Contract growers and farm co-operatives need an electric drone that spreads fertiliser and seed, and sprays liquids, on paddies, terraces and wet ground that a tractor can't enter. One or two people bring it in a pick-up, refill it every few minutes and wash it down in the evening.

This job covers the aircraft, its battery, its granule equipment and its spray heads. The liquid tank with its pumps is a separate unit. It takes the granule container's place and feeds one 12 mm hose on each side.

The operator must see how much load is left. The drone must notice obstacles ahead and behind.

The maker assembles outdoor machines from tooled and bought parts. It has no welders and no composite lay-up shop.

| Need | Target or limit |
|---|---|
| Granule load | 25 kg, 35 L, grains of 0.5 to 5 mm |
| Spreading rate | at least 60 kg a minute |
| Hover with full load | 0.11 h, drawing 6.3 kW |
| Battery voltage, for the existing chargers | 52.2 V nominal |
| Mass with battery, empty | 36 kg at most |
| Size in flight, over everything | 3.0 × 3.0 m at most |
| Size for transport, reached without tools | 1.2 × 0.9 × 1.0 m high at most |
| Full container stays in place | 3 g upward, 1 g level |
| Surroundings | 0 to 45 °C, rain, hose water, fertiliser dust |
| Volume | 20,000 a year |
| Factory cost, without battery | aim for 3,000 dollars |

The designer's answer:

**What 25 kg in the air asks for**

At the mass limit the drone takes off at 36 + 25 = 61 kg. Hover power grows with mass to the power 1.5, so 6.3 kW at 58 kg becomes 6.8 kW at 61 kg, and the hover target is lost. I therefore aim at 32 kg empty and size the lift for 58 kg, a kilogram over the sum.

That is 142 N a rotor in hover. For gusts and climbs I want 240 N, which makes 960 N against 569 N of weight, or 1.7 to 1.

**Four large rotors**

A rotor of 1,270 mm sweeps 1.27 m². At 142 N its ideal power is 142 × √(142 / (2 × 1.225 × 1.27)) = 960 W. With 72% for the blades and 85% for motor and controller, four draw about 6.3 kW.

Rotors of 900 mm would take 41% more and cut the hover to 0.08 h. Rotors of about 1,470 mm would still fit 3.0 m in flight, but their longer arms would fold to about 1.24 m, over the transport limit. Eight rotors in pairs would add redundancy, but they double motors, controllers and blades. The cost aim rules them out.

Each motor leans 4° about its arm. In hover that gives 142 × sin 4° × 0.96 m = 9.5 N m of yaw, in the same sense as the rotor's 7.1 N m of drag torque.

**Arms that pass each other when folded**

Four arms of 696 mm have to lie beside a frame only 416 mm long between its corners, so the front and rear arms overlap. At one height they would collide. Taller rear corners would separate them, but need castings of their own.

Instead the side beams slope 10° toward the nose, which puts the rear arms at 600 mm and the front ones at 524. The hinge pins lean 7°. Folded by 134°, the front arm tips drop to about 396 mm and the rear ones rise to 728. A rear corner is then the front corner of its side turned over, so two castings serve four corners.

Someone may fold both front arms first, with the battery and container out. About 21 kg then stand on the feet. Each arm has 3.6 kg, centred 290 mm behind the middle in a folded front arm and 640 mm in an open rear one. With the rest taken at the middle, the weight lies 2 × 3.6 × (290 + 640) / 21 = 319 mm back. Rear feet that bear only to 257 mm would let the drone tip onto whoever folds it. The landing loops therefore run on backward to the ground, and their rear feet bear to 372 mm.

At full thrust a hinge sees 240 N × 0.637 m = 153 N m. An 8 mm pin carries one side of the joint. On the other, a lever and link press the arm's root against two stop screws, with the knee 6.4 mm past centre. A hook then snaps over the lever's tail, so the lock doesn't rest on preload alone, and a detector reports a lever left open.

**Frame and arms without welding or lay-up**

The beams are aluminium boxes of 60 × 30 × 2 mm. Their ends slide over spigots on die-cast corner blocks, and are bonded and bolted.

The arms are bought carbon tubes of 38 × 34 mm. Where a tube leaves its sleeve, 240 N × 0.568 m = 136 N m on 1,935 mm³ is 70 MPa, before the local rise at the holes. An aluminium tube of the same size would add 170 g an arm.

The blades are moulded in glass-filled nylon, since hand-laid carbon isn't open to this maker. They pivot on 10 mm bolts and lie back along the arm.

**Granules through the middle**

A container slung below the frame would need taller legs. I let it down through the frame instead: it narrows between the beams, swells backward under the battery and is filled from above. The battery stands behind it and lifts straight out.

It rests on three 50 kg load cells. Hooks that clamped it would spoil the weighing, so two quarter-turn latches reach into pockets with 2 mm of play. A full container of 30 kg at 3 g pulls 883 N. Its centre lies behind the latches, so they take 883 × 165 / 144 = 1,012 N, or 506 N each. Two horned cradles hold it sideways and lengthwise.

Each latch bears on a sill in the container's wall, 18 mm deep, over 14 mm of that depth. As a strip 42 mm wide, the sill bends with 506 / 4 × (18 − 14 / 2) = 1,390 N mm. At 2.5 mm, the wall elsewhere, that would be 32 MPa, and HDPE yields at about 25 MPa, or 17 at 45 °C. The sills are therefore 4 mm thick: 1,390 N mm on 112 mm³ is 12 MPa.

**Throwing under the legs**

Three ports total about 35 cm². At 1 kg/s and 0.9 kg/L the granules need to fall at 0.32 m/s, which the coarsest may not reach. The disc is 220 mm across and throws between 38 and 49 mm above the ground. Each landing loop therefore rises in an arch, whose underside is at 51 mm.

**Drives against their loads**

- **Rotor:** 7.1 N m in hover and about 12 N m at 240 N. The motor gives 10 N m steadily and 14.5 N m at the controller's limit of 90 A. It drives directly, on two sealed 6002 bearings.
- **Disc:** throwing 1 kg/s at 520 rpm takes 1 × 54.5 × 0.11² = 0.66 N m, plus the stirrer. The geared motor gives 1 N m through a 1:1 toothed belt.
- **Gate:** the servo's 0.8 N m becomes 3.3 N m through 24 and 100 teeth. That is 77 N at the middle of a port, to free a trapped grain.
- **Spray heads:** a sealed 80 W motor under each arm spins a toothed disc directly. A tee on each side takes the tank's 12 mm hose.

**Processes at 20,000 a year**

This volume pays for tools.

- Corners, hinges, motor housings and controller cases are die-cast aluminium. Seats, bores and threads are cut afterwards.
- The motor mount is an extrusion, sawn and drilled.
- Brackets, pods and spreader bodies are moulded in glass-filled nylon, the shells in flame-retardant PC-ABS, and the radomes in ASA for the sun. All of them need draft and even walls.
- The container is blow moulded, from a parison that is thicker at the height of the latch sills.
- Gate and stirrer are stamped stainless steel.

Motors, bearings, cells, radars, cameras, valves and connectors are bought.

**Power, leads and hoses**

Fourteen cells give 52.2 V and 15.5 Ah, or 809 Wh. Hover uses 6.3 kW × 0.11 h = 693 Wh. A power board in the tail feeds the rear arms, and feeds the front ones through the side beams.

Full thrust draws about 280 A. A 200 A fuse might last only seconds at that, and if it opens in flight the drone falls. The pack's fuse is therefore rated 300 A, as the blade connector is. The cells can give 20 × 15.5 = 310 A, the braids have about 40 mm² of copper, and the battery board's switch is specified for 300 A.

Leads and hoses run inside the arm tubes. Loops in the nose, in the tail and beside the hinges hold the slack that an arm takes up when it folds. Boards are varnished, and each motor controller sits in a gasketed case.

**Assembly and service**

Frame, legs, boards and load cells come first. Complete arms are then pinned on and the shells closed. The container goes in from above, the spreader locks on from below with three thumb screws, and blades and battery come last. To change the payload, take off the spreader, lift out the battery, turn both latches and lift the container out.

**Check against the brief**

- **Load of 25 kg and 35 L:** about 37 L to the brim by estimate; to be tested by filling. The gate's felt must be tried with 0.5 mm grains.
- **Spreading rate:** missed by estimate with the coarsest grains. Beverloo's formula gives about 45 kg a minute at 5 mm, so the ports must grow before the test.
- **Hover of 0.11 h at 6.3 kW:** to be tested. The estimate uses 86% of the pack.
- **Voltage:** met, 14 × 3.73 = 52.2 V, as asked.
- **Mass:** not shown. The aim is 32 kg, against a limit of 36 kg; the parts' masses must still be summed.
- **Size in flight:** met, about 2.66 × 2.60 m of the 3.0 × 3.0 m allowed.
- **Transport size:** met, about 1.0 × 0.75 × 0.85 m against 1.2 × 0.9 × 1.0 m, folded by hand.
- **Load left and obstacles:** three load cells weigh the container, and radars face ahead and behind; accuracy and range are to be tested.
- **Holding at 3 g and 1 g:** to be tested. The latch sills are 4 mm thick for it, but blow moulding can thin them, so the first mouldings must be cut and measured there.
- **Rain, dust and heat:** to be tested, once the pack's heating at 45 °C and its capacity at 0 °C are worked out.
- **Cost:** not costed, which must be done before release. Four single rotors, shared corner castings and bought motors serve it.

Some weak spots remain open:

- The arms should be folded one side after the other. With both front arms folded first, the weight comes within about 53 mm of the rear feet's edge, and a slope or a push could still tip the drone. The landing loops must reach further back.
- The cells are potted, so a worn pack is changed whole.
- The container's rear floor falls at only 31°, and its ledges over the load cells at about 1°. They may hold back the last granules, and need steeper slopes inside.
- The radome's 2 mm wall costs some radar range. It should become half a wavelength thick, about 3.6 mm in ASA at 24 GHz.

design.py (build123d, millimetres) builds the pieces and their assembly, and ends with product, the parts list, where each made piece names the folder of its shop programs. Its other words: bodies: what moves as one, the first standing still; joins: how the copies of a body hold; joints: a tree, each at 0 in the pose drawn; stops: copies that meet at the end of a range; loops: pins that close a linkage; couples: gears, screws, belts and cables; cables: drawn only; order: each copy with the way it comes from, and how far; show: about six seconds of the product at work; limbs: a latch, tab or flap that bends as part of its piece; carries: the load of its use; yearly: how many are made in a year; spec: the ratings, loads, sizes and flows of such a product; drives: what moves each axis; tools: tool points with their payload; balances: it walks, flies, swims or balances. Part 1 of 5:

FILE: design.py
"""Folding agricultural quadcopter with a 35 L granule spreader and four atomizers. x to the nose, y to its left, z up."""
import functools
import math
from collections import defaultdict

from build123d import *


ADD, CUT, KEEP = Mode.ADD, Mode.SUBTRACT, Mode.INTERSECT
X, Y, Z = Vector(1, 0, 0), Vector(0, 1, 0), Vector(0, 0, 1)
BOTH = (1, -1)


def sin(degrees):
    return math.sin(math.radians(degrees))


def cos(degrees):
    return math.cos(math.radians(degrees))


def tan(degrees):
    return math.tan(math.radians(degrees))


def polar(radius, degrees):
    return radius * cos(degrees), radius * sin(degrees)


# Walls, draft and holes
WALL, DRAFT, CORE_DRAFT, LEAD_IN, PRESS = 2, 1, 2, 0.5, 0.04
CLEAR = {3: 3.4, 4: 4.5, 5: 5.5, 6: 6.6}
PILOT = {2.9: 2.3, 4.2: 3.3}
BOSS_D, WELL_D = 6.5, 7
PITCH = {3: 0.5, 4: 0.7, 5: 0.8, 6: 1, 8: 1.25, 12: 1}
HEADS = {"ISO4017": {4: (7, 2.8)}, "ISO4762": {4: (7, 4), 5: (8.5, 5)}, "ISO7380": {3: (5.7, 1.65), 4: (7.6, 2.2), 5: (9.5, 2.75), 6: (10.5, 3.3)}, "TAPPING": {2.9: (5.5, 2.4), 4.2: (8, 3.5)}}
NUTS = {3: (5.5, 2.4, 4), 5: (8, 4.7, 6.2), 6: (10, 5.2, 7)}

# Layout
ROTOR_X, ROTOR_Y, ROTOR_D, ROTOR_CANT = 700, 660, 1270, 4
CORNER_X, CORNER_Y, FRAME_Z, CORNER_STEP, FRAME_SLOPE = 208, 168, 562, 38, 10
ARM_ANGLE = 45
ARM_L = (ROTOR_X - CORNER_X) / cos(ARM_ANGLE)

# Beams and corner blocks
BEAM_W, BEAM_H, BEAM_WALL, BEAM_R = 30, 60, 2, 2
SHOULDER, SPIGOT_L, SPIGOT_PLAY = 30, 36, (0.2, 0.5)  # play in the beam's width and height, which the glue fills
BLOCK_H, BLOCK_WEB = 70, 4
BLOCK_PLAN = [(-29, -16), (-25, -16), (-1, -40), (40, 1), (16, 25), (16, 29), (-16, 29), (-16, 16), (-29, 16)]
SPIGOT_RIB = 54  # from the corner: the solid rib that a beam's bolts clamp
SIDE_BOLTS = [(-SPIGOT_RIB, -17), (-SPIGOT_RIB, 17)]  # from the corner, and over the beam's centre line
CROSS_BOLTS = [(SPIGOT_RIB, -17), (SPIGOT_RIB, 22)]
SOCKET_BOLTS = [(-18.1, -10), (10, 18.1), (-7, -16)]
SPACER_SEAT = 3
LEG_SPACER = (6, 8, (BLOCK_H - BLOCK_WEB) / 2 + SPACER_SEAT)  # bore, outside, length: bonded into a leg socket, it reaches up to the block's web
CABLE_WAY_D, CABLE_WAY_Z, FEED_HOLE_Y, FEED_HOLE_D, CELL_LEAD_D = 16, 10.2, 72, 20, 6
CABLE_LINER, LINER_START = (13.9, 15.9, 37), 23.5
CELL_X, CELL_REACH, CELL_H, CELL_PAD, CELL_SCREW, CELL_LEAD_X = -50, 24, 32, (40, 18), 13, -22  # load cells

# Arm hinge and latch; x runs outward from the corner block's pad, z along the pin
PAD, HINGE_LEAN, FOLD = 23, 7, 134
BORE_CROSS = 45  # where the arm's axis crosses the hinge's middle plane
HINGE_AT, LEVER_AT, LUG_AT, KNEE_AT = (36, -27), (22, 36), (50, 37), (118, 33)  # the knee lies 6.4 past centre
FORK_H, FORK_GAP, FORK_BASE, FORK_SEAT = 65, 54, 6, 9
STOP_X, STOP_AT, STOP_CORE, STOP_THREAD, SHIM_T = 25, (23, 22.5), (22.5, 25.5), 9, 0.5
STOP_SEAT = STOP_X - HEADS["ISO4762"][4][1] - SHIM_T
FORK_BOLTS = [(y, z) for y in (-13, 13) for z in (-18, 18)]
SLEEVE_H, COLLAR_D, COLLAR_L = 52.4, 46, 60
HINGE_D, BUSH_D, LATCH_PIN_D, LINK_T, LINK_W, LINK_CRANK = 8, 10, 6, 3, 14, 27
LEVER_TOE, LEVER_TAIL, TRUNNION_D = 18.7, 38, 13
KEEPER_AT, KEEPER_W, HOOK_X, HOOK_T, HOOK_W, HOOK_ROOT, HOOK_BARB, HOOK_BEND = 116, 12, 1.3, 1.6, 8, 22, 2.3, 9  # the lever's safety catch, from the tube's end
DETECTOR, DETECTOR_AT, DETECTOR_WAY_D = (8, KEEPER_W, 12), (10, 19.5), 6  # on the keeper, 1.3 under the shut lever's tail
RIVET_D, RIVET_HOLE, ROOT_RIVET = 4, 4.1, 38
LINK_L = math.dist(LUG_AT, KNEE_AT)
TUBE_D, TUBE_WALL, TUBE_SEAT, TUBE_END = 38, 2, 38.2, 22
TUBE_START = PAD + BORE_CROSS * cos(HINGE_LEAN) - ARM_L
ROOT_GRIP = (COLLAR_D - TUBE_D) / 2 + TUBE_WALL + 0.2  # a rivet's tail bears on the tube's curved wall

# Arm tip; the origin is where the motor's axis crosses the arm's
MOUNT_X, MOUNT_TOP, MOUNT_BOTTOM, MOUNT_SIDE, HOSE_WAY_D = (-56, 28), 25, -48, 27, 24
MOUNT_NOTCH, MOUNT_WAIST = (16, 25), 16.5  # the notch's depth and half width, clear of the pod; half width under the tube
MOTOR_BOLTS = [(x, y) for x in (-20, 20) for y in (-32.5, 32.5)]
POD_PLAN, POD_CROWN, POD_Z, POD_BACK, POD_CHIN = (86, 66), (60, 51), (-62, 7, 32), -60, 18
POD_SCREW, POD_TIP_SCREW = (-20, 0), (72, -8)
STATOR_D, STATOR_H, STATOR_Z, POST_D = 100, 28, 44, 40
MOTOR_BEARING, BEARING_SEAT, JOURNAL_D, BEARING_Z = (15, 32, 9), 31.98, 14.98, (31, 65)  # 6002 C3, pressed into N7; the shaft slides in and is bonded
SPIDER_D, SPIDER_Z, VENT_R = 88, 37, 32
RING_D, RING_Z, BRIM_D, BRIM_Z = 109, 42, 130, 79
SHAFT_TOP, SHAFT_THREAD = 104, 13
PIVOT_R, PIVOT_D, PIVOT_L, BLADE_SEAT, ROOT_D, CLAMP_T = 32, 10, 20, 90, 38, 4
BLADE_BUSH = (PIVOT_D + 0.05, 14, 12)
BLADE_SPRING, SPRING_GAP = (10.2, 20, 0.5, 1.15), 0.8  # DIN 2093 C: bore, outside, thickness, free height; fitted, it presses a blade between its washers with 225 N
ROOT_H = PIVOT_L - CLAMP_T - SPRING_GAP - 2
SHANK = [(16, 14, ROOT_H / 2), (62, 10, 0.4)]  # station, half width, half height: the eye runs out into the aerofoil
FLUTE_W, FLUTE_FLOOR, FLUTE_R, FLUTE_SLANT, FLUTE_X, FLUTE_PITCH = 1.4, 1.7, 13, 25, (8.8, 42), 4.6
BLADE_Z = BLADE_SEAT + 1 + ROOT_H / 2
CLAMP_Z = BLADE_SEAT + ROOT_H + SPRING_GAP + 2
BLADE_FOLD = 125
CLAMP_PLAN = [(46, 11, 10), (0, 21, 30), (-46, 11, 10), (-46, -11, 10), (0, -21, 30), (46, -11, 10)]
BLADE_L, BLADE_LAND = ROTOR_D / 2 - PIVOT_R, 0.9
# from the pivot: station, leading edge, chord, thickness, pitch, rise
BLADE_ROWS = [(8, 11, 22, 6.4, 0, 0), (30, 16, 35, 6.4, 3, 0), (60, 20, 55, 6.4, 10, -1), (100, 25, 76, 6.4, 17, 2), (150, 28, 88, 6, 16, 4), (230, 27, 84, 5.5, 13, 7),
              (320, 24, 74, 5, 11, 12), (410, 21, 63, 4, 9, 18), (500, 17, 52, 3.5, 8, 25), (565, 12, 42, 3, 7, 31), (BLADE_L, 0, 22, 2, 6, 35)]
BLADE_STEPS = [0, 0.06, 0.14, 0.26, 0.43, 0.62, 0.81, 1]
ESC_X, ESC_W, ESC_RIM, ESC_ROOF, ESC_FLOOR, ESC_BOLT_X = (-197, -62), 74, -52, -28, -63, -97
ESC_SCREWS = [(x, y) for x in (-170, -90) for y in (-30.5, 30.5)]
ESC_BOARD, ESC_BOARD_X, ESC_BOARD_Z, ESC_WINGS = (112, 50), -134, -37, (-30, 38, 33.5)  # wings: from, to and half width between the lid's screws
ESC_BOARD_HOLES = [(-51, -20), (-51, 20), (45, -2)]
ESC_TAB_SCREWS = [(-47, -8), (-47, 8)]
ESC_PORTS = {"plus": (-20.3, -45, 6), "minus": (-29.7, -45, 6), "signal": (-11, -35, 4), "phases": (25, -44, 9), "spray": (0, -35, 4)}  # y, z, cable
ESC_PADS = {"plus": (45, 10.5), "minus": (43, 20), "signal": (53, 11), "spray": (53, 0)}  # on the board
PHASE_PADS = [(14, y) for y in (-27, -15, -3)]
FET_X, FET_SEAT = (2, 27), (13, 8)  # the high and the low transistors, each on a seat of the case
PHASE_PLUG, PHASE_PLUG_AT, ATOMIZER_PLUG, ATOMIZER_PLUG_AT = (21, 10, 14), (-14, MOUNT_WAIST + 10.5, -42.5), (7, 8, 10), (-5.6, 0, -68)
ESC_PLACE = Pos(ESC_BOARD_X, 0, ESC_BOARD_Z) * Rot(180, 0, 0)
THERMAL_PAD, PAD_GAP = (16, 36, 1.5), 1
ESC_GASKET_T, ESC_LID_Z, SEAL_WALL, SEAL_SQUEEZE = 1.5, ESC_RIM - 1, 1.3, 0.3  # foam squeezed 33%, the cable seal's collars 23%
ARM_SPACER = (4.4, 6, TUBE_D)  # keeps the controller's bolt from crushing the tube
LAMP_X, LAMP = -181, (20, 40)
STALK_SCREWS = [(-10, -160), (9, -212), (-10, -232)]
EAR_X, EAR_TOP, EAR_T, EAR_SCREWS = (15.5, 28), -34, 3, [(-22, -39.5), (22, -39.5)]  # the stalk's ears flank the mount
STALK_ROWS = [(15, MOUNT_BOTTOM), (15, -88), (21, -150), (21, -250)]  # radius, z
ATOMIZER = Pos(0, 0, -252) * Rot(0, -14, 0)
ATOMIZER_D, ATOMIZER_L, ATOMIZER_FLAT, ATOMIZER_SCREW_Y, SPRAY_DISC_D, SPRAY_DISC_Z, BARB_Z = 39, 46, 20, 12, 76, -68, -52
VALVE = Pos(40, 0, -174) * Rot(0, -25, 0)
HOSE_D, VALVE_LEAD_Z, VALVE_PORT = 12, -225, 16

# Landing gear
LEG_D, LEG_WALL, LEG_BEND_R, LEG_SPLAY, FOOT_Y, FOOT_Z, FOOT_X = 25, 1.5, 60, 6, 217, 20, (-361, 177)
LOOP_CORNERS = [(-232, 565), (-359.3, 185), (-524, FOOT_Z), (-203, FOOT_Z), (-130, 64), (65, 64), (138, FOOT_Z), (250, FOOT_Z), (277, 160), (218, 489)]  # x, z
SOCKET_L, SOCKET_D, SOCKET_FLOOR, SOCKET_BORE, LEG_BOLT = 80, 32, 12, 25.2, 62
SOCKET_THREAD, SOCKET_DRILLED = 14.5, 17.1
LEG_BOLT_SEAT, TIES, TIE_ANGLE = 16.62, (236, 156), -50
BAR_D, BAR_Z, BAR_GAP = 18, 238, 15
TEE_SCREWS = [(-18, -16), (-18, 16), (21, -16), (21, 16)]
FOOT_L, FOOT_LUG = 34, 16
CLIP_X, CLIP_W, CLIP_MOUTH, CLIP_SCREWS = 76, 26, 68, (48, 72)

# Shells, about the middle of their cross beam. plan: half outline; rise: (z, inset); slopes: (point, normal)
TAIL, NOSE = Pos(-CORNER_X, 0, FRAME_Z + CORNER_STEP), Pos(CORNER_X, 0, FRAME_Z - CORNER_STEP)
SHELL_R, TAIL_SEAM, NOSE_SEAM, TAIL_ROOF, TAIL_FLOOR, NOSE_ROOF, NOSE_FLOOR = 10, 31, 0, 77, -88, 93, -114
SHELLS = {
    "tail cover": dict(seam=TAIL_SEAM, plan=[(20, 180), (-62, 180), (-160, 132), (-187, 95)], rise=[(52, 0.7), (TAIL_ROOF, 16)], slopes=[]),
    "tail tub": dict(seam=TAIL_SEAM, plan=[(16, 118), (-105, 159), (-160, 132), (-187, 95)], rise=[(-38, 2.4), (TAIL_FLOOR, 20)], slopes=[]),
    "nose cover": dict(seam=NOSE_SEAM, plan=[(-50, 180), (62, 180), (200, 118), (248, 70)], rise=[(50, 1.7), (NOSE_ROOF, 66)],
                       slopes=[((248, 0, 34), (0.42, 0, 1)), ((200, 118, 22), (0.45, 0.7, 1))]),
    "nose tub": dict(seam=NOSE_SEAM, plan=[(-16, 118), (106, 160), (200, 118), (248, 70)], rise=[(-70, 2.4), (NOSE_FLOOR, 20)], slopes=[((248, 0, -16), (1, 0, -0.36))])}
TUB_SCREW_Y, COVER_SCREW_Y = 38, 92
TAIL_SCREWS, NOSE_SCREWS = [(-168, -72), (-168, 72)], [(216, -72), (216, 72)]
ANTENNA_AT, ANTENNA_D, ANTENNA_H = (-43, 146), 38, 36
VENTS, VENT_PITCH, NOSE_VENT_AT = 9, 8, (191, 42)
RADAR_NECK_Z, RADAR_SEAL, RADAR_SEAL_Z = 64, (100.6, 114, 8), 68  # foam, squeezed 30% between the radar's base and the nose cover's neck
RADAR_X, RADOME_D, RADOME_Z, RADOME_H = 90, 102, 112, 128
CARRIER_T, CARRIER_RIVETS, RADAR_SCREWS = 3, [(x, y) for x in (-8, 8) for y in (-42, 42)], [polar(20, a) for a in (0, 120, 240)]
RADAR_LEAD, RADAR_LEAD_D = (-42, 0), 8
CARRIER_X, CARRIER_Y, CARRIER_H, CARRIER_BEND_R = (-16, 130), 57, 26, 4.5
CARRIER_HOLES = ([((0, CELL_SCREW * side), CLEAR[4]) for side in BOTH] + [((RADAR_X + x, y), CLEAR[4]) for x, y in RADAR_SCREWS]
                 + [(centre, RIVET_HOLE) for centre in CARRIER_RIVETS] + [((RADAR_X + RADAR_LEAD[0], 0), 14)])
REAR_RADOME_D, REAR_RADAR_L, REAR_BASE_H, HANGER_L, HANGER_W = 118, 136, 14, 71, 12
VISION_X, VISION_BASE, DOWN_VISION_X, VISION_SCREW_Y = 232, 70, 176, 52
CAMERA_AT, CAMERA_SCREWS, LIGHT_AT = (112, 0, -139), [(48, -32), (122, -32)], (70, 84)
NOSE_PORTS, TAIL_PORT, PORT_D = {"payload": (78, 14), "camera": (CAMERA_AT[0], 40), "tilt": (CAMERA_AT[0], -60)}, (-50, 100), 14
AERIAL, AERIAL_AT = (12, 12, 60), (112, 100)
CHIN_Y, CHIN_W, CHIN_ROOF, CHIN_THREAD, TILT_SCREW = 18, 28, 3, 6, 11
MODULE_PITCH, MODULE_H, MODULE_PLUG_Y, MODULE_SCREWS = 66, 20, 10, [(-24, 22), (24, -22)]
HEADER, HEADER_BASE = (32, 8, 9), 3.5
MAIN_BOARD, MAIN_BOARD_T, BOARD_T, POLE_D, BRAID_SLOT = (200, 56), 3, 2, 4, (20, 3)
POWER_BOARD_HOLES = [(x, y) for x in (-52, 52) for y in (-22, 22)]
CABLE_BOARD_HOLES = [(k * MODULE_PITCH, 0) for k in (-1, 0, 1)]
ARM_PLUG, FEED_PLUG = (90, 4), (72, -19)
POWER_PLUG, SIGNAL_PLUG, POLE_PITCH, SIGNAL_ROW, SUPPLY_PAD = (12, 24, 12), (11, 8, 8), 10, 20, (26, 14)
BOARD_TOP = BEAM_W / 2 + MODULE_H + MAIN_BOARD_T
# signal sockets: distance from the middle, height, sides
POWER_PORTS = {"arm": (74, SIGNAL_ROW, BOTH), "detector": (42, -7, BOTH), "antenna": (52, 4, BOTH), "link": (38, -SIGNAL_ROW, BOTH), "radar": (22, -SIGNAL_ROW, [1]),
               "battery": (66, 4, [1])}
CABLE_PORTS = {"arm": (74, SIGNAL_ROW, BOTH), "detector": (60, SIGNAL_ROW, BOTH), "front cell": (46, SIGNAL_ROW, [1]),
               "payload": (14, 0, [1]), "camera": (14, 0, [-1]), "radar": (28, 0, [-1]), "tilt": (42, 0, [-1]),
               "link": (50, -SIGNAL_ROW, BOTH), "cell": (36, -SIGNAL_ROW, BOTH), "light": (22, -SIGNAL_ROW, BOTH), "vision": (8, -SIGNAL_ROW, BOTH)}

# Battery, about the middle of its rim
BATTERY = Pos(-134, 0, 636)
BATTERY_PLAN, BATTERY_DEPTH, BATTERY_RIM, HEAD_H = (96, 276), 268, (100, 292), 31
HEAD_SCREWS = [(x, y) for x in (-42, 42) for y in (-138, 138)]
OVERHANG_X, OVERHANG_W, OVERHANG_Z = -106, 132, 9
CELLS, CELL = 14, (84, 17, 225)
END_PAD, POTTING_T = (56, 220, 17), 8  # foam, squeezed 27% at each end of the stack
CELL_TOP = WALL - BATTERY_DEPTH + CELL[2]
HANDLE_SPAN, HANDLE_RISE = 190, 36
HANDLE_ARCH = [(HANDLE_SPAN / 2 - 11, 0), (29, HANDLE_RISE - 4, 56)]
GUIDE_W, GUIDE_H, GUIDE_SCREWS = 26, 110, (-36, -66)
BMS_BOARD, BMS_Z, BMS_HOLES = (72, 160), 14, [(x, y) for x in (-30, 30) for y in (-70, 70)]
BATTERY_PLUG_X, BATTERY_PLUG_SCREW, BATTERY_SOCKET_SCREW = -CORNER_X - BATTERY.position.X, 41, 42
HEAD_RIB = 1.5
BUTTON_AT, LATCH_Z = (-32, 112), 5.4
FUSE_AT, FUSE_H, FUSE_FOOT, FUSE_SCREW, FUSE_STUD = (0, -116, 20), 18, 2, 41, 25
BMS_PADS = {"cells": (30, 44), "pack": (-30, 24), "balance": (31, 8), "button": (-30, 0), "bus": (-26, 0)}  # on the board

# Hopper and lid, about the spreader's axis at floor level
HOPPER = Pos(-28, 0, 0)
HOPPER_WALL, HOPPER_R, WAIST_Y, LEDGE_Z, LUG_Z, TRIM_PLAY = 2.5, 10, 142, 640, 589, 0.1
MOUTH_X, MOUTH, MOUTH_R, MOUTH_Z, SHOULDER_Z = 63, (182, 280), 30, 799, 781
NECK_D, NECK_Z, KNOB_Z, KNOB_SEAT, KNOB_ANGLES = 136, 150, 160, 74.7, (0, 180, 270)
LID_HINGE, LID_PIN_Y, LID_TOP, LID_OPEN = (-43, 792), 102, 810, 170
CATCH_Y, CATCH_W, CATCH_BEND, GASKET_T, GASKET_SQUEEZE = 84, 28, 5, 3, 1
CRADLE_Z, CRADLE_H, CRADLE_T, CRADLE_SCREWS = 546, 16, 3, (10, 96)
CRADLE_HORNS = [((110, 2), (138, 26), (145, 2)), ((-5, 2), (-18, 26), (-32, 2))]  # root, tip, heel: 1.5 off the hopper's bevels
RIM_SCREWS, RIM_SCREW_Z = (MOUTH_X - 45, MOUTH_X + 45), 792
NECK_BLEND, HEAD_BACK, DENT, DENT_Y, DENT_Z, DENT_FLOOR = 3, -49, (56, 34), 48, 697, -45
UNION_X, UNION_REACH, UNION_PORT = -30, 16, 22

# Hopper latches, about their pivots under the side beams; x runs toward the hopper, z down from the beam
HOLD_X, HOLD_TURN, HOLD_PLAY = 46, 90, 2  # along the beam; the play over the hopper's sills leaves all its weight on the load cells
HOLD_W, HOLD_WALL, HOLD_R, HOLD_TAIL, TONGUE_L, TONGUE_T, GRIP_L, GRIP_H = 24, 3, 7, 13, 40, 9, 18, 20
HOLD_LUG_D, HOLD_LUG_H = 4.4, 5  # meets the beam's inner face at both ends of the turn
RIVET_NUT_D, RIVET_NUT_HOLE, RIVET_NUT_HEAD, RIVET_NUT_NECK, RIVET_NUT_L, RIVET_NUT_THREAD = 6, 9, (13, 1.5), 7.2, 10.2, 6.5  # as set
HOLD_PIN_D, HOLD_PIN_L, HOLD_THREAD, HOLD_WASHER_T = 8, 10, 11, 0.5  # ISO 7379
HOLD_SPRING, HOLD_GAP = (8.2, 16, 0.4, 0.9), 0.6  # DIN 2093 C: fitted, it presses the latch on the beam with 140 N
HOLD_HEAD = RIVET_NUT_HEAD[1] + HOLD_WASHER_T + HOLD_PIN_L
HOLD_SEAT = HOLD_HEAD - HOLD_GAP - SHIM_T
POCKET_DEPTH, POCKET_W, POCKET_ROOF, POCKET_R, SILL_WALL = 18, 72, -4, 4, 4  # in the hopper's waist, behind the beam; the sill takes the latch's pull

# Spreader, about its axis on the guard's top face
SPREADER_Z = 102
SPREADER = HOPPER * Pos(0, 0, SPREADER_Z)
GUARD_D, GUARD_TOP_D, GUARD_DROP, GUARD_RIBS, HOUSING_D = 385, 250, 38, 48, 196
THROAT_D, PORT_R, PORT_ANGLE, PORT_ANGLES = 120, (28, 58), 52, (30, 150, 270)
GATE_T, GATE_D, GATE_BORE, GATE_TURN, GEAR_MODULE, GATE_TEETH, PINION_TEETH = 1.5, 128, 30.3, 60, 1.5, 100, 24
SERVO_ANGLE = 63
SERVO_AT = polar(GEAR_MODULE * (GATE_TEETH + PINION_TEETH) / 2, SERVO_ANGLE)
SERVO_SCREWS = [(SERVO_AT[0] + x, SERVO_AT[1] + y) for x, y in ((5, -14.65), (-5, 34.85))]  # standard servo ears
BELT_L, PULLEY_TEETH, PULLEY_D, PULLEY_Z, PULLEY_HUB_D, SET_SCREW_Z, SET_SCREW_L = 261, 20, 18.3, 2.4, 17, 17.2, 4  # 3GT x 9, good for 1.9 N m on 20 teeth
DRIVE_AT, DRIVE_Z, DRIVE_T, BELT_TAKE_UP = (0, (BELT_L - 3 * PULLEY_TEETH) / 2), 20, 2, 2
DRIVE_POSTS, DRIVE_SCREWS = [(-19, 79), (-19, 117), (21, 117)], [(16 * side, DRIVE_AT[1]) for side in BOTH]
DRIVE_PLAN = [(-24, 70, 3), (28, 70, 2), (28, 63, 2), (58, 63, 3), (58, 123, 3), (-24, 123, 3)]
DRIVE_HOLES = [(c, CLEAR[3]) for c in DRIVE_POSTS] + [(c, PILOT[2.9]) for c in SERVO_SCREWS]
SERVO_WINDOW = [(SERVO_AT[0] + x, SERVO_AT[1] + y, 1) for x, y in ((-10.3, -10.4), (10.3, -10.4), (10.3, 30.6), (-10.3, 30.6))]
PAYLOAD_PORT, SEAL_Z, SPINDLE_THREAD, PULLEY_FLAT = (86, 42), 37, 9, 4.3
STIRRER_R, STIRRER_H, STIRRER_W, STIRRER_BEND_R = 34, 26, 16, 2
BOX_PLAN, BOX_H = [(-29, 40), (104, 40), (104, 112), (88, 128), (-29, 128)], 68
HOUSING_SCREWS = [polar(88, a) for a in (150, 225, 315)] + [(90, 53)]
SPREADER_BOARD, SPREADER_BOARD_AT, SPREADER_BOARD_HOLES = (32, 54), (81, 86, 8), [(-10, -22), (10, 22)]
SPREADER_BEARING, SPINDLE_SEAT, SPINDLE_BEARING_Z, SPINDLE_Z, SPINDLE_FLAT = (8, 22, 7), 21.92, (-8, 24), (-47, 60), 3  # 608
SPREADER_PADS = {"supply": (-5, 0), "motor": (-12, 16), "servo": (-12, -10)}  # on the board
PAYLOAD_SEAT, PAYLOAD_PLUG_L = Pos(BOX_PLAN[1][0] - PAYLOAD_PORT[1] * tan(DRAFT), *PAYLOAD_PORT) * Rot(0, 90 - DRAFT, 0), 24
THROW_DISC_D, THROW_DISC_Z, THROW_HUB_H, STIRRER_T = 220, -50, 16, 1.5
THROW_DROP, VANE_H = 16, 10  # the disc hangs so far under its hub, and throws under the landing loops' arches
GATE_Z, WIPER_T, WIPER_SQUEEZE = 0.05, 2, 0.2
DECK_Z = GATE_Z + GATE_T + WIPER_T - WIPER_SQUEEZE
DRAINS = [polar(82, 187), polar(82, 270), (44, 116)]


# ---------------------------------------------------------------- features

def at(point, z_dir=Z, x_dir=None):
    """The place with this origin and these axes."""
    return Plane(origin=point, z_dir=z_dir, x_dir=x_dir).location


def spot(place, *point):
    return (place * Pos(*point)).position


def heading(place, way):
    return spot(place, *way) - place.position


def oblong(x0, x1, y0, y1):
    return [(x0, y0), (x1, y0), (x1, y1), (x0, y1)]


def centred(length, width, x=0, y=0):
    return oblong(x - length / 2, x + length / 2, y - width / 2, y + width / 2)


def hexagon(flats):
    return [polar(flats / 2 / cos(30), 60 * k) for k in range(6)]


def outline(points, r=0):
    """A sketch through these corners, rounded by r or by a corner's third number."""
    corners = [p[:2] for p in points]
    clockwise = sum(a[0] * b[1] - a[1] * b[0] for a, b in zip(corners, corners[1:] + corners[:1])) < 0
    with BuildSketch() as sketch:
        Polygon(*(corners[::-1] if clockwise else corners), align=None)
        for p in points:
            if radius := (p[2] if len(p) > 2 else r):
                fillet(sketch.vertices().sort_by_distance((*p[:2], 0))[0], radius)
    return sketch.face()


def pad(shape, start, end, draft=0, r=0, on=Plane.XY, mode=ADD):
    """Extrudes an outline between two heights over a plane; draft narrows it toward the end."""
    face = on.offset(start) * (shape if isinstance(shape, Face) else outline(shape, r))
    way = on.z_dir * math.copysign(1, end - start)
    return extrude(face if face.normal_at().dot(way) > 0 else -face, abs(end - start), taper=draft, mode=mode)


def turned(profile, place=Location(), mode=ADD):
    """Revolves a (radius, z) profile about the z axis of a place."""
    return revolve(place * (Plane.XZ * outline(profile)), Axis(place.position, heading(place, Z)), mode=mode)


def post(centre, d, start, end, draft=0, on=Plane.XY, mode=ADD):
    """A round boss, d across at its start."""
    tip = d / 2 - abs(end - start) * tan(draft)
    return turned([(0, start), (d / 2, start), (tip, end), (0, end)], on.location * Pos(*centre), mode)


def hole(centre, d, start, end, draft=0, on=Plane.XY):
    return post(centre, d, start, end, draft, on, CUT)


def pilot(centre, screw, start, end, on=Plane.XY):
    """A moulded hole for a tapping screw."""
    hole(centre, PILOT[screw], start, end, 0.55, on)


def tube_seat(mouth, d, depth):
    """A blind bore with a lead-in."""
    turned([(0, 0), (d / 2 + LEAD_IN, 0), (d / 2, -LEAD_IN), (d / 2, -depth), (0, -depth)], mouth, CUT)


def trim(point, normal):
    """Takes off all that lies beyond a plane."""
    split(bisect_by=Plane(origin=point, z_dir=normal), keep=Keep.BOTTOM)


O = (0, 0)
SIDE = Plane.XZ  # sketches in x and z; heights run toward -y
END = Plane.YZ  # sketches in y and z; heights run along x


def mirrored(part, plane=Plane.XZ):
    with BuildPart() as twin:
        add(part.mirror(plane))
    return twin.part


def faceted(facets, inset):
    """The solid behind all these facets (point, normal) and their twins across y = 0, each moved in by inset."""
    with BuildPart() as solid:
        Box(2000, 2000, 2000)
        for (x, y, z), (a, b, c) in facets:
            for side in BOTH if b else (1,):
                normal = Vector(a, b * side, c).normalized()
                trim(Vector(x, y * side, z) - normal * inset, normal)
    return solid.part


def walls(plan, rise):
    """Facets that stand on a half outline and step in by rise: (z, inset)."""
    corners = [(plan[0][0], 0)] * bool(plan[0][1]) + plan + [(plan[-1][0], 0)] * bool(plan[-1][1])
    turn, facets = math.copysign(1, plan[0][0] - plan[-1][0]), []
    for a, b in zip(corners, corners[1:]):
        out = Vector(b[1] - a[1], a[0] - b[0]).normalized() * turn
        for (z0, in0), (z1, in1) in zip(rise, rise[1:]):
            facets.append(((a[0] - out.X * in0, a[1] - out.Y * in0, z0), (out.X, out.Y, (in1 - in0) / (z1 - z0))))
    return facets


def swollen(solid, r):
    """A faceted solid grown by r, which rounds its edges."""
    return solid.solid().offset_3d([], r, kind=Kind.ARC)


def sector(radii, middle, angle, r=2):
    with BuildSketch() as sketch:
        Circle(radii[1])
        Circle(radii[0], mode=CUT)
        Polygon(O, polar(2 * radii[1], middle - angle / 2), polar(2 * radii[1], middle + angle / 2), align=None, mode=KEEP)
        fillet(sketch.vertices(), r)
    return sketch.face()


def flatted(d, flat):
    """A shaft's section with one flat, so far from its axis."""
    with BuildSketch() as sketch:
        Circle(d / 2)
        with Locations((flat + d / 2, 0)):
            Rectangle(d, d, mode=CUT)
    return sketch.face()


def gear_teeth(teeth, middles, backlash=0.15):
    """Corners of 20 degree involute teeth that stand at these angles."""
    pitch = GEAR_MODULE * teeth / 2
    base = pitch * cos(20)

    def half(r):
        roll = math.acos(min(base / r, 1))
        return math.degrees((math.pi * GEAR_MODULE / 2 - backlash) / (2 * pitch) + tan(20) - math.radians(20) - math.tan(roll) + roll)
    radii = [pitch + k * GEAR_MODULE for k in (-1.25, -0.6, 0, 0.5, 1)]
    return [polar(r, middle + side * half(r)) for middle in middles for side in (-1, 1) for r in radii[::-side]]


# ---------------------------------------------------------------- shells

@functools.cache
def shell_body(name, inset=0):
    """A cover or tub as one solid, running on past its seam."""
    seam, plan, rise, slopes = SHELLS[name].values()
    up = math.copysign(1, rise[-1][0] - seam)
    facets = walls(plan, [(seam, 0), *rise])
    del facets[1]  # the wall toward the hopper has no chamfer
    facets += [((0, 0, rise[-1][0]), (0, 0, up)), ((0, 0, seam - 30 * up), (0, 0, -up)), *slopes]
    return swollen(faceted(facets, SHELL_R), SHELL_R - inset)


def inside(name, feature):
    """Adds as much of a feature as lies within a shell."""
    add(feature & shell_body(name, WALL / 2))


def well(name, centre, seat, mouth, d, screw):
    """A sunk screw seat that reaches from a shell's skin to the face it is screwed to."""
    up = math.copysign(1, mouth - seat)
    inside(name, post(centre, d + 2 * WALL, seat, mouth, -DRAFT, mode=Mode.PRIVATE))
    hole(centre, d, seat + up * WALL, mouth + up, -DRAFT)
    hole(centre, CLEAR[screw], seat, seat + up * WALL)


def battery_bay(grow, mode=CUT):
    """A bay in the tail cover's roof for the battery's head"""
    return pad(oblong(-56 - grow, 40, -OVERHANG_W / 2 - 7 - grow, OVERHANG_W / 2 + 7 + grow), 100, 44 - grow, 3, 8 + grow, mode=mode)


def plinth(side, inset, mode=CUT):
    """The cone that an antenna stands on."""
    return turned([(0, -inset), (23 - 0.7 * inset, -inset), (31 - 1.1 * inset, -22), (31.4 - 1.1 * inset, -29), (0, -29)], Pos(ANTENNA_AT[0], ANTENNA_AT[1] * side, TAIL_ROOF + 2), mode)


def hollow_shell(name):
    seam, _, rise, _ = SHELLS[name].values()
    add(shell_body(name))
    add(shell_body(name, WALL), mode=CUT)
    trim((0, 0, seam), (0, 0, seam - rise[-1][0]))


def seam_bosses(name, centres):
    seam = SHELLS[name]["seam"]
    for centre in centres:
        inside(name, post(centre, 5.6, seam, seam + 60, -0.5, mode=Mode.PRIVATE))
        pilot(centre, 2.9, seam, seam + 9)


def tub_notches(end):
    """Room for the cross beam and for the arms' leads; end is +1 in the nose."""
    return [pad([(-30 * end, -BEAM_H / 2 - 0.5), (16 * end, -BEAM_H / 2 - 0.5), (17 * end, -25), (60 * end, -25, 6), (64 * end, 40), (-30 * end, 40)], -200, 200, on=SIDE, mode=CUT)]


def corner_windows(end):
    """Openings in a cover's skirt, over the corner blocks and hinges."""
    return [pad(oblong(-70 * end, 93 if end > 0 else -86, 104 * side, 220 * side), -5, 45 if end > 0 else 48, 3, mode=CUT) for side in BOTH]


def make_tail_cover():
    name = "tail cover"
    with BuildPart() as cover:
        hollow_shell(name)
        corner_windows(-1)
        for side in BOTH:
            add(plinth(side, 0, Mode.PRIVATE) - shell_body(name, WALL / 2))
            plinth(side, WALL)
            hole((ANTENNA_AT[0], ANTENNA_AT[1] * side), 12.5, TAIL_ROOF + 2, TAIL_ROOF)
            well(name, (0, COVER_SCREW_Y * side), BEAM_H / 2, TAIL_ROOF, 10, 4)
        inside(name, battery_bay(WALL, Mode.PRIVATE))
        battery_bay(0)
        pad(oblong(-33, 13, -52, 52), 41, 45, r=2, mode=CUT)  # the latch catches under this edge
        seam_bosses(name, TAIL_SCREWS)
    return cover.part


def make_tail_tub():
    name = "tail tub"
    with BuildPart() as tub:
        hollow_shell(name)
        tub_notches(-1)
        for side in BOTH:
            well(name, (0, TUB_SCREW_Y * side), -BEAM_H / 2, TAIL_FLOOR, 10, 4)
        for centre in TAIL_SCREWS:
            well(name, centre, TAIL_SEAM, TAIL_FLOOR, 9, 3)
        for k in range(VENTS):  # drain and cooling slots
            pad(centred(36, 3, -115, (k - VENTS // 2) * VENT_PITCH), TAIL_FLOOR - 1, TAIL_FLOOR + 3, r=1, mode=CUT)
        hole(TAIL_PORT, PORT_D, TAIL_FLOOR - 1, TAIL_FLOOR + 3)  # rear radar's lead
    return tub.part


def lens_notches():
    return [hole((VISION_BASE / 2 * side, NOSE_SEAM), 17, 240, 255, on=END) for side in BOTH]


def cell_notch():
    """Room for the front load cell and the hopper's lug"""
    return [pad(oblong(-70, 20, -52, 52), -5, 100, 3, 8, mode=CUT)]


def brow(x):
    """The height of the nose cover's front slope."""
    (front, _, z), (fall, _, _) = SHELLS["nose cover"]["slopes"][0]
    return z + fall * (front - x)


def make_nose_cover():
    name = "nose cover"
    with BuildPart() as cover:
        hollow_shell(name)
        corner_windows(1)
        for side in BOTH:
            well(name, (0, COVER_SCREW_Y * side), BEAM_H / 2, NOSE_ROOF, 10, 4)
            x, y = NOSE_VENT_AT[0], NOSE_VENT_AT[1] * side  # grilles, sunk in the front slope well ahead of the cable board
            add(pad(centred(VENTS * VENT_PITCH + 6, 27, x, y), brow(x) + 20, brow(x) - 20, 3, 4, mode=Mode.PRIVATE) - shell_body(name, 0.5), mode=CUT)
            for slot in (x + (k - VENTS // 2) * VENT_PITCH for k in range(VENTS)):
                pad(centred(4, 19, slot, y), brow(slot) + 2, brow(slot) - 5, 3, 1.5, mode=CUT)
        cell_notch()
        inside(name, post((RADAR_X, 0), RADOME_D + 9 + 2 * WALL, 100, RADAR_NECK_Z, DRAFT, mode=Mode.PRIVATE))
        hole((RADAR_X, 0), RADOME_D + 9, 100, 60, DRAFT)
        lens_notches()
        seam_bosses(name, NOSE_SCREWS)
    return cover.part


def make_nose_tub():
    name = "nose tub"
    with BuildPart() as tub:
        hollow_shell(name)
        tub_notches(1)
        floor = (NOSE_FLOOR - 1, NOSE_FLOOR + WALL)
        for centre in NOSE_SCREWS:
            well(name, centre, NOSE_SEAM, NOSE_FLOOR, 9, 3)
        for side in BOTH:
            well(name, (0, TUB_SCREW_Y * side), -BEAM_H / 2, NOSE_FLOOR, 10, 4)
            inside(name, post((VISION_X, VISION_SCREW_Y * side), 5.6, -12, -70, -0.5, mode=Mode.PRIVATE))
            pilot((VISION_X, VISION_SCREW_Y * side), 2.9, -12, -20)
            hole((DOWN_VISION_X, VISION_BASE / 2 * side), 17, *floor)
            hole((LIGHT_AT[0], LIGHT_AT[1] * side), 12.5, *floor)
            pad(centred(24, 3, NOSE_VENT_AT[0] - 10, 80 * side), *floor, r=1, mode=CUT)  # drains what the grille lets in
        for centre in CAMERA_SCREWS:
            hole(centre, CLEAR[3], *floor)
        for centre in [(DOWN_VISION_X, VISION_SCREW_Y * side) for side in BOTH]:
            post(centre, BOSS_D, floor[1], floor[1] + 8, DRAFT)
            pilot(centre, 2.9, floor[1] + 8, floor[0])
        for centre in NOSE_PORTS.values():
            hole(centre, PORT_D, *floor)
        lens_notches()
    return tub.part


def radome(d, height):
    top = d / 2 - height * tan(0.6)
    turned([(d / 2, 0), (top, height, 6), (0, height), (0, height - WALL), (top - WALL, height - WALL, 4), (d / 2 - WALL, 0)])


def radar_base(d, height):
    """A cup whose rim has a seat for a radome d across."""
    r, foot = d / 2, d / 2 - height * tan(DRAFT)
    turned([(0, 0), (foot, 0, 3), (r, height - 7), (r + 2, height - 5), (r + 2.1, height), (r + 0.1, height), (r + 0.1, height - 3), (r - WALL, height - 3), (foot - WALL, WALL, 1), (0, WALL)])
    for centre in [O, *RADAR_SCREWS]:
        hole(centre, CLEAR[4], 0, WALL)
    hole(RADAR_LEAD, RADAR_LEAD_D, 0, WALL)


FRONT_BASE_H = RADOME_Z - BEAM_H / 2 - CARRIER_T


def make_front_radome():
    with BuildPart() as dome:
        radome(RADOME_D, RADOME_H + 3)
    return dome.part


def make_front_radar_base():
    with BuildPart() as base:
        radar_base(RADOME_D, FRONT_BASE_H)
    return base.part


def make_radar_seal():
    return make_ring(*RADAR_SEAL)


def make_rear_radome():
    height = REAR_RADAR_L - REAR_BASE_H + 3
    with BuildPart() as dome:
        radome(REAR_RADOME_D, height)
        post(O, 8, height - WALL, height - 14, DRAFT)
        pilot(O, 4.2, height, height - 12)
    return dome.part


def make_rear_radar_base():
    with BuildPart() as base:
        radar_base(REAR_RADOME_D, REAR_BASE_H)
    return base.part

# ---------------------------------------------------------------- hopper

@functools.cache
def hopper_cores():
    """The hopper's faceted bodies, drawn in by their edge radius, each with the radius that blends it into those before."""
    upright, lean = [(0, 0), (1, 0)], tan(DRAFT)
    top, bottom = (lambda z: ((0, 146, z), (0, lean, 1))), (lambda z, y=146: ((0, y, z), (0, lean, -1)))
    spine = walls([(60, 103), (-43, 103), (-45, 0)], upright) + [top(680), bottom(270)]
    belly = (walls([(96, 0), (94, 70), (60, 105), (-129, 105), (-148, 88), (-150, 0)], upright)
             + [((-149, 0, 325), (-0.35, lean, 1)), bottom(178, 76), ((0, 80, 178), (0.1, 1, -0.5)), ((-82, 0, 178), (-0.6, lean, -1)), ((80, 0, 178), (1, lean, -0.5))])
    waist = (walls([(177, 0), (174, 118), (146, WAIST_Y), (20, WAIST_Y), (-8, 90)], upright)
             + [top(690), bottom(200), ((0, WAIST_Y, 256), (0, 1, -0.9)), ((177, 0, 356), (1, lean, -0.3)), ((146, 0, 256), (1, lean, -1.1))])
    cheeks = (walls([(179, 0), (176, 139), (151, 164), (0, 164)], upright)
              + [top(700), ((22, WAIST_Y, LEDGE_Z), (-0.7, 0.6, -1)), ((90, WAIST_Y, 590), (-tan(FRAME_SLOPE), 0.65, -1)), ((0, 0, 0), (-1, lean, 0))])
    head = walls([(184, 0), (180, 141), (153, 168), (-14, 168), (-45, 148), (HEAD_BACK, 0)], [(700, 0), (757, 0), (SHOULDER_Z, 10)]) + [top(SHOULDER_Z), bottom(LEDGE_Z)]
    lug = walls([(230, 0), (229, 22), (150, 54)], upright) + [bottom(LUG_Z, 0), ((230, 0, 622), (1, 2 * lean, 1))]  # for the front load cell
    return [(faceted(facets, HOPPER_R), blend) for facets, blend in ((spine, 0), (belly, 9), (waist, 8), (cheeks, 7), (lug, 5), (head, 5))]


def creases(part):
    """The edges between the hopper's neck and mouth where faces meet at an angle, the longest first."""
    sides = defaultdict(list)
    for face in part.faces():
        for edge in face.edges():
            sides[edge].append(face)
    sharp = [edge for edge, faces in sides.items() if len(faces) == 2 and edge.length > 0.0001 and NECK_Z + 1 < (edge @ 0.5).Z < MOUTH_Z - 1
             and faces[0].normal_at(edge @ 0.5).get_angle(faces[1].normal_at(edge @ 0.5)) > 0.5]
    return sorted(sharp, key=lambda edge: (-round(edge.length, 2), round((edge @ 0.5).Y)))


def mouth(grow):
    """The outline of the hopper's mouth, grown all round."""
    return outline(centred(MOUTH[0] + 2 * grow, MOUTH[1] + 2 * grow, MOUTH_X), MOUTH_R + grow)


def latch_pocket(grow):
    """Room for a latch's tongue to swing over a sill; inside the hopper its roof and sides shed the granules"""
    wall = CORNER_Y - WAIST_Y
    floor = wall + POCKET_DEPTH
    sill = TONGUE_T + HOLD_PLAY + (SILL_WALL - HOPPER_WALL) * bool(grow)  # thicker than the other walls
    facets = [((floor, 0, 0), (1, 0, 0)), ((TONGUE_L, 0, sill), (tan(CORE_DRAFT), 0, 1)), ((floor, 0, POCKET_ROOF), (1, 0, -1)),
              ((wall, POCKET_W / 2, 0), (1, 1, 0)), ((0, 0, 0), (-1, 0, 0))]
    return swollen(faceted(facets, POCKET_R), POCKET_R + grow)


def hopper_body(inset=0, past=0):
    (spine, _), *others = hopper_cores()
    blended = swollen(spine, HOPPER_R - inset)
    for core, blend in others:
        joined = blended.fuse(swollen(core, HOPPER_R - inset)).solid()
        blended = joined.fillet(blend + inset, creases(joined)).solid()
    with BuildPart() as body:
        add(blended)
        pad(mouth(-inset), SHOULDER_Z - 15, MOUTH_Z - TRIM_PLAY + past)
        post(O, NECK_D - 2 * inset, NECK_Z + TRIM_PLAY - past, 195)
        fillet(creases(body.part), NECK_BLEND + inset)
        for side in BOTH:
            add(HOPPER.inverse() * hold_place(side) * latch_pocket(inset), mode=CUT)
        fillet(creases(body.part), POCKET_R - inset)
        for side in BOTH:  # two shallow dents in the back of the head
            pad(centred(*DENT, DENT_Y * side, DENT_Z), HEAD_BACK + 1.1 * inset, DENT_FLOOR + inset, 62, 9, END, CUT)
    return body.part


def make_hopper():
    with BuildPart() as hopper:
        add(hopper_body())
        add(hopper_body(HOPPER_WALL, 1), mode=CUT)
        for angle in KNOB_ANGLES:
            hole((0, KNOB_Z), CLEAR[5], 60, 75, on=Plane(Rot(0, 0, angle) * END.location))
        for x in RIM_SCREWS:
            hole((x, RIM_SCREW_Z), CLEAR[3], -150, 150, on=SIDE)
    return hopper.part


RIM_OUT, RIM_TOP = 3, MOUTH_Z + WALL
CATCH_X = MOUTH_X + MOUTH[0] / 2 + 8  # inner face of the lid's catches
CATCHES = {"left lid catch": CATCH_Y, "right lid catch": -CATCH_Y}
RIM_Z, KEEPER_Z = SHOULDER_Z + 5, SHOULDER_Z + 8


def make_hopper_rim(cast=False):
    x, z = LID_HINGE
    with BuildPart() as rim:
        pad(mouth(RIM_OUT), RIM_Z, RIM_TOP, 0.5)
        for y in CATCHES.values():
            pad(oblong(CATCH_X - 8, CATCH_X + 7, y - 22, y + 22), KEEPER_Z, KEEPER_Z + 3, DRAFT, 2)  # keeper
        for y in (LID_PIN_Y * side + reach for side in BOTH for reach in (-16, 16)):
            pad(oblong(x - 6, x + 14, y - 1.8, y + 1.8), RIM_Z, z + 6, DRAFT)
        if not cast:
            hole(LID_HINGE, 6, -130, 130, on=SIDE)
        pad(mouth(0.3), RIM_Z, MOUTH_Z, 0.5, mode=CUT)
        pad(mouth(-6), MOUTH_Z, RIM_TOP, mode=CUT)
        for y in CATCHES.values():
            pad(centred(5.6, CATCH_W + 4, CATCH_X - 0.2, y), KEEPER_Z, KEEPER_Z + 3, mode=CUT)
        for x in () if cast else RIM_SCREWS:
            hole((x, RIM_SCREW_Z), CLEAR[3], -150, 150, on=SIDE)
    return rim.part


def make_lid_gasket():
    with BuildPart() as gasket:
        pad(mouth(2), 0, GASKET_T)
        pad(mouth(-5), 0, GASKET_T, mode=CUT)
    return gasket.part


def make_lid(cast=False):
    x, z = LID_HINGE
    skirt, under = MOUTH_Z - 1, LID_TOP - WALL
    with BuildPart() as lid:
        pad(mouth(6), skirt, LID_TOP, 3)
        fillet(lid.edges().group_by(Axis.Z)[-1], 2)
        pad(mouth(4), skirt, under, 3, mode=CUT)
        pad(mouth(-0.7), under, RIM_TOP + GASKET_T - GASKET_SQUEEZE, DRAFT)  # sealing bead
        pad(mouth(-2.3), RIM_TOP, under, DRAFT, mode=CUT)
        for y in (-84, -28, 28, 84):  # stiffening beads
            pad(centred(140, 3, MOUTH_X, y), LID_TOP, LID_TOP + 1, 10, 1)
        for side in BOTH:
            y = (LID_PIN_Y + 20.5) * side
            pad(oblong(x - 6, x + 11, y - 1.8, y + 1.8), skirt, LID_TOP - 3, DRAFT)
            pad(oblong(x - 6, x + 6, y - 1.8, y + 1.8), skirt, z - 6, DRAFT)
        if not cast:
            hole(LID_HINGE, 6.3, -130, 130, on=SIDE)
        for y in CATCHES.values():
            pad([(CATCH_X - 5, LID_TOP - 1), (CATCH_X + 1.8, LID_TOP - 1), (CATCH_X + 2.3, KEEPER_Z - 0.1), (CATCH_X + 3.6, KEEPER_Z - 0.1), (CATCH_X + 3.6, KEEPER_Z - 1),
                 (CATCH_X + 1.9, KEEPER_Z - 4.8), (CATCH_X + 0.7, KEEPER_Z - 4.8), (CATCH_X, under - 1),
                 (CATCH_X - 1.7, under - 1), (CATCH_X - 1.9, skirt), (CATCH_X - 3.2, skirt), (CATCH_X - 3.5, under - 1)], y - CATCH_W / 2, y + CATCH_W / 2, on=SIDE)  # catch
    return lid.part


# ---------------------------------------------------------------- arm tip

def pod_body(inset=0):
    """One side of the motor pod as a solid up to the middle; when inset, it runs on 1 past it."""
    low, shoulder, top = POD_Z
    with BuildPart() as body:
        for (a, b), z in ((POD_PLAN, low - 5), (POD_PLAN, shoulder - 0.4 * inset), (POD_CROWN, top + 1 - 0.4 * inset)):
            with BuildSketch(Plane.XY.offset(z)):
                Ellipse(a - inset, b - inset, rotation=180)
        loft(ruled=True)
        lean = -tan(DRAFT)
        trim((0, 0, top - inset), (0, lean, 1))
        trim((0, 0, low + inset), (0, lean, -1))
        trim((10, 0, low + inset / cos(POD_CHIN)), (tan(POD_CHIN), lean, -1))
        trim((POD_BACK + inset, 0, 0), (-1, lean, 0))
        trim((0, bool(inset), 0), Y)
    return body.part


def pod_openings():
    """For the motor, the stalk, the arm, and the controller's tab and leads."""
    return [hole(O, SPIDER_D + 3, 27, 40), hole(O, 2 * STALK_ROWS[0][0] + 1, -70, -50), hole(O, TUBE_D + 1, POD_BACK - 2, POD_BACK + 4, on=END),
            pad([(1, -56), (-34, -54, 3), (-34, -31, 3), (1, -29)], POD_BACK - 2, POD_BACK + 4, on=END, mode=CUT)]


def pod_half(tapped):
    with BuildPart() as pod:
        add(pod_body())
        add(pod_body(WALL), mode=CUT)
        add(post(POD_SCREW, 14, MOUNT_SIDE, 70, -DRAFT, SIDE, Mode.PRIVATE) & pod_body(WALL / 2))
        hole(POD_SCREW, 10.4, MOUNT_SIDE + WALL, 70, -DRAFT, SIDE)
        hole(POD_SCREW, CLEAR[5], MOUNT_SIDE, MOUNT_SIDE + WALL, on=SIDE)
        add(post(POD_TIP_SCREW, 5.6 if tapped else WELL_D + 3, 0, 60, -0.5, SIDE, Mode.PRIVATE) & pod_body(WALL / 2))
        if tapped:
            pilot(POD_TIP_SCREW, 2.9, 0, 9, SIDE)
        else:
            hole(POD_TIP_SCREW, WELL_D, WALL, 60, -0.5, SIDE)
            hole(POD_TIP_SCREW, CLEAR[3], 0, WALL, on=SIDE)
        pod_openings()
    return pod.part


def make_pod_right():
    return pod_half(False)


def make_pod_left():
    return mirrored(pod_half(True))


def stalk_body(inset=0):
    with BuildPart() as body:
        turned([(0, MOUNT_BOTTOM + inset - 1), (STALK_ROWS[0][0] - inset, MOUNT_BOTTOM + inset - 1), *[(r - inset, z) for r, z in STALK_ROWS[1:]], (0, STALK_ROWS[-1][1])])
        trim(spot(ATOMIZER, 0, 0, 8 - inset), heading(ATOMIZER, -Z))
    return body.part


def stalk_openings():
    """The seat of the atomizer's flange, and the ways for the hose and the valve's lead"""
    return [turned([(0, 9), (18, 8), (19, 2), (19, 0), (22, 0), (22, -3), (ATOMIZER_D / 2, -3), (ATOMIZER_D / 2, -8), (0, -8)], ATOMIZER, CUT),
            hole(O, HOSE_WAY_D - 3, MOUNT_BOTTOM - 4, MOUNT_BOTTOM + 7), hole(O, HOSE_D + 1.5, 25, 85, on=Plane(VALVE)), hole((0, VALVE_LEAD_Z), 5, 15, 25, on=END),
            pad(centred(10, 17, 21, STALK_SCREWS[1][1]), -1, 1.6, on=SIDE, mode=CUT)]


def stalk_half(tapped):
    with BuildPart() as stalk:
        add(stalk_body())
        turned([(0, 12), (21.5, 11), (22, 3), (24.5, 2), (24.5, -5), (0, -6.5)], ATOMIZER)  # ring round the atomizer's flange
        cheek, low = MOUNT_WAIST + EAR_T, MOUNT_BOTTOM - 4
        pad([(0, low), (-cheek, low + 0.2), (-cheek, EAR_TOP), (-MOUNT_WAIST, EAR_TOP), (-MOUNT_WAIST, MOUNT_BOTTOM), (0, MOUNT_BOTTOM - 0.2)], -EAR_X[1], EAR_X[1], on=END)
        pad([(0, MOUNT_BOTTOM - 0.2), (-cheek, MOUNT_BOTTOM - 0.4), (-cheek, EAR_TOP), (0, EAR_TOP)], -EAR_X[0], EAR_X[0], on=END, mode=CUT)
        for side in BOTH:
            pad([(EAR_X[1] * side, 0), (EAR_X[1] * side, -cheek), ((EAR_X[1] - 0.2) * side, -cheek)], low, EAR_TOP, mode=CUT)
        for centre in EAR_SCREWS:
            hole(centre, CLEAR[4], MOUNT_WAIST, cheek, on=SIDE)
        add(stalk_body(WALL), mode=CUT)
        post(O, 28, MOUNT_BOTTOM - 3, MOUNT_BOTTOM)
        post(O, HOSE_WAY_D - 0.3, MOUNT_BOTTOM, MOUNT_BOTTOM + 5.5)  # locates the stalk, and lines the mount's hole for hose and lead
        stalk_openings()
        pad(oblong(-10, 10, -ATOMIZER_FLAT, -22.3), 0.5, -3.5, on=Plane(ATOMIZER))  # keys the flange
        x, _, z = ATOMIZER_PLUG_AT
        for rib in (z + 0.5, z + 6):  # they carry the atomizer's socket
            add(pad(oblong(-15, x - ATOMIZER_PLUG[0] / 2, rib, rib + 3.5), 0, 12, 0.5, on=SIDE, mode=Mode.PRIVATE) & stalk_body(WALL / 2))
        trim((0, 0, 0), Y)
        for k, centre in enumerate(STALK_SCREWS):
            face = 1.5 * (k == 1)  # the middle screw also holds the valve's tongue
            add(post(centre, 5.6 if tapped else WELL_D + 3, face, 25, -0.5, SIDE, Mode.PRIVATE) & stalk_body(WALL / 2))
            if tapped:
                pilot(centre, 2.9, face, 10, SIDE)
            else:
                hole(centre, WELL_D, 4, 25, -0.5, SIDE)
                hole(centre, CLEAR[3], face, 4, on=SIDE)
    return stalk.part


def make_stalk_right():
    return stalk_half(False)


def make_stalk_left():
    return mirrored(stalk_half(True))


def blade_line(row, side):
    """A section's upper (1), mean (0) or lower (-1) line, from the leading to the trailing edge."""
    x, lead, chord, thick, pitch, rise = row
    points = []
    for t in (0, 0.03, 0.1, 0.22, 0.4, 0.6, 0.8, 1):
        swell = 2.6 * math.sqrt(t) * (1 - t) * min(1, 0.55 + 5 * t)
        y = lead - chord * t
        points.append(Vector(x, y, rise + y * tan(pitch) + 0.12 * chord * t * (1 - t) * min(pitch / 8, 1) + side * (BLADE_LAND + (thick - BLADE_LAND) * swell) / 2))
    return points


def blade_root():
    """The eye and shank carry the blade's pull: 2.1 kN in hover, 3.5 kN at full thrust."""
    (x0, y0, z0), (x1, y1, z1) = SHANK
    with BuildPart() as root:
        for side in BOTH:
            plans = []
            for z in (0, z0):
                inset = z * tan(CORE_DRAFT)
                with BuildSketch(mode=Mode.PRIVATE) as plan:
                    Circle(ROOT_D / 2 - inset)
                    Polygon((0, inset - y0), (x0 + 8, inset - y0), (x1 - inset, inset - y1), (x1 - inset, y1 - inset), (x0 + 8, y0 - inset), (0, y0 - inset), align=None)
                    fillet(plan.vertices().filter_by_position(Axis.X, 1, x0), 12 + inset)
                plans.append(Pos(0, 0, z * side) * plan.face())
            loft(plans, ruled=True)
            trim((x0, 0, z0 * side), (z0 - z1, 0, (x1 - x0) * side))
    return root.part


def blade_flutes():
    """The root's cores run along the pull: a loop round the bush and three flutes within it, all fading out in the shank"""
    (start, rise), outer, end = FLUTE_X, 2 * FLUTE_PITCH, SHANK[1][0]
    with BuildPart() as flutes:
        with BuildSketch(Plane.XY.offset(FLUTE_FLOOR)):
            for w, mode in ((FLUTE_W / 2, ADD), (-FLUTE_W / 2, CUT)):
                x, y = polar(FLUTE_R + w, 90 - FLUTE_SLANT)
                half = [(x, y), (x + (y - outer - w) / tan(FLUTE_SLANT), outer + w, 12 - w), (end, outer + w)]
                Circle(FLUTE_R + w, mode=mode)
                add(outline([(x, -y, *r) for x, y, *r in half] + half[::-1]), mode=mode)
            for y in (-FLUTE_PITCH, 0, FLUTE_PITCH):
                add(outline(oblong(math.sqrt(start ** 2 - y ** 2), end, y - FLUTE_W / 2, y + FLUTE_W / 2), 0.6))
        extrude(amount=ROOT_H / 2, taper=-CORE_DRAFT)
        trim((rise, 0, FLUTE_FLOOR), (0.2, 0, -1))
        mirror(about=Plane.XY)
    return flutes.part


@functools.cache
def make_blade_ccw():
    root, flutes = blade_root(), blade_flutes()
    with BuildPart() as blade:
        sections = []
        for row in BLADE_ROWS:
            upper, lower = blade_line(row, 1), blade_line(row, -1)
            sections.append(Face(Wire([Edge.make_spline(upper, parameters=BLADE_STEPS), Edge.make_line(upper[-1], lower[-1]), Edge.make_spline(lower, parameters=BLADE_STEPS), Edge.make_line(lower[0], upper[0])])))
        loft(sections)
        add(root)
        add(flutes, mode=CUT)
        hole(O, BLADE_BUSH[1] - 2 * PRESS, -ROOT_H, ROOT_H)
        trim((0.2 - ROOT_D / 2, 0, 0), -X)  # land for the gate
    return blade.part


def make_blade_cw():
    return mirrored(make_blade_ccw())


# ---------------------------------------------------------------- landing gear

def loop_point(x, z, side=-1):
    return Vector(x, side * (FOOT_Y - (z - FOOT_Z) * tan(LEG_SPLAY)), z)


def leg_place(end, side=-1):
    """On a leg's axis under its corner block: z up the leg, y square to the loop."""
    top, knee = (loop_point(*corner, side) for corner in LOOP_CORNERS[::-end][:2])
    up = (top - knee).normalized()
    return at(top, up, Vector(0, cos(LEG_SPLAY), side * sin(LEG_SPLAY)).cross(up))


def loop_path():
    """The loop's corners in its own plane, from tube end to tube end."""
    points = [Vector(x, (z - FOOT_Z) / cos(LEG_SPLAY)) for x, z in LOOP_CORNERS]
    for k, j in ((0, 1), (-1, -2)):
        points[k] += (points[j] - points[k]).normalized() * SOCKET_FLOOR
    return points


def make_landing_loop():
    points = loop_path()
    with BuildPart() as loop:
        with BuildLine() as path:
            FilletPolyline(*points, radius=LEG_BEND_R)
        with BuildSketch(Plane(points[0], x_dir=Z, z_dir=points[1] - points[0])):
            Circle(LEG_D / 2)
            Circle(LEG_D / 2 - LEG_WALL, mode=CUT)
        sweep(path=path.wire())
        for top, knee in (points[:2], points[:-3:-1]):
            hole(top + (knee - top).normalized() * (LEG_BOLT - SOCKET_FLOOR), CLEAR[5], -LEG_D, LEG_D)
    return loop.part


def socket_face(end):
    """The right corner block's underside, seen from its leg; x points toward the nose."""
    return leg_place(end).inverse() * Pos(CORNER_X * end, -CORNER_Y, FRAME_Z - CORNER_STEP * end - BLOCK_H / 2)
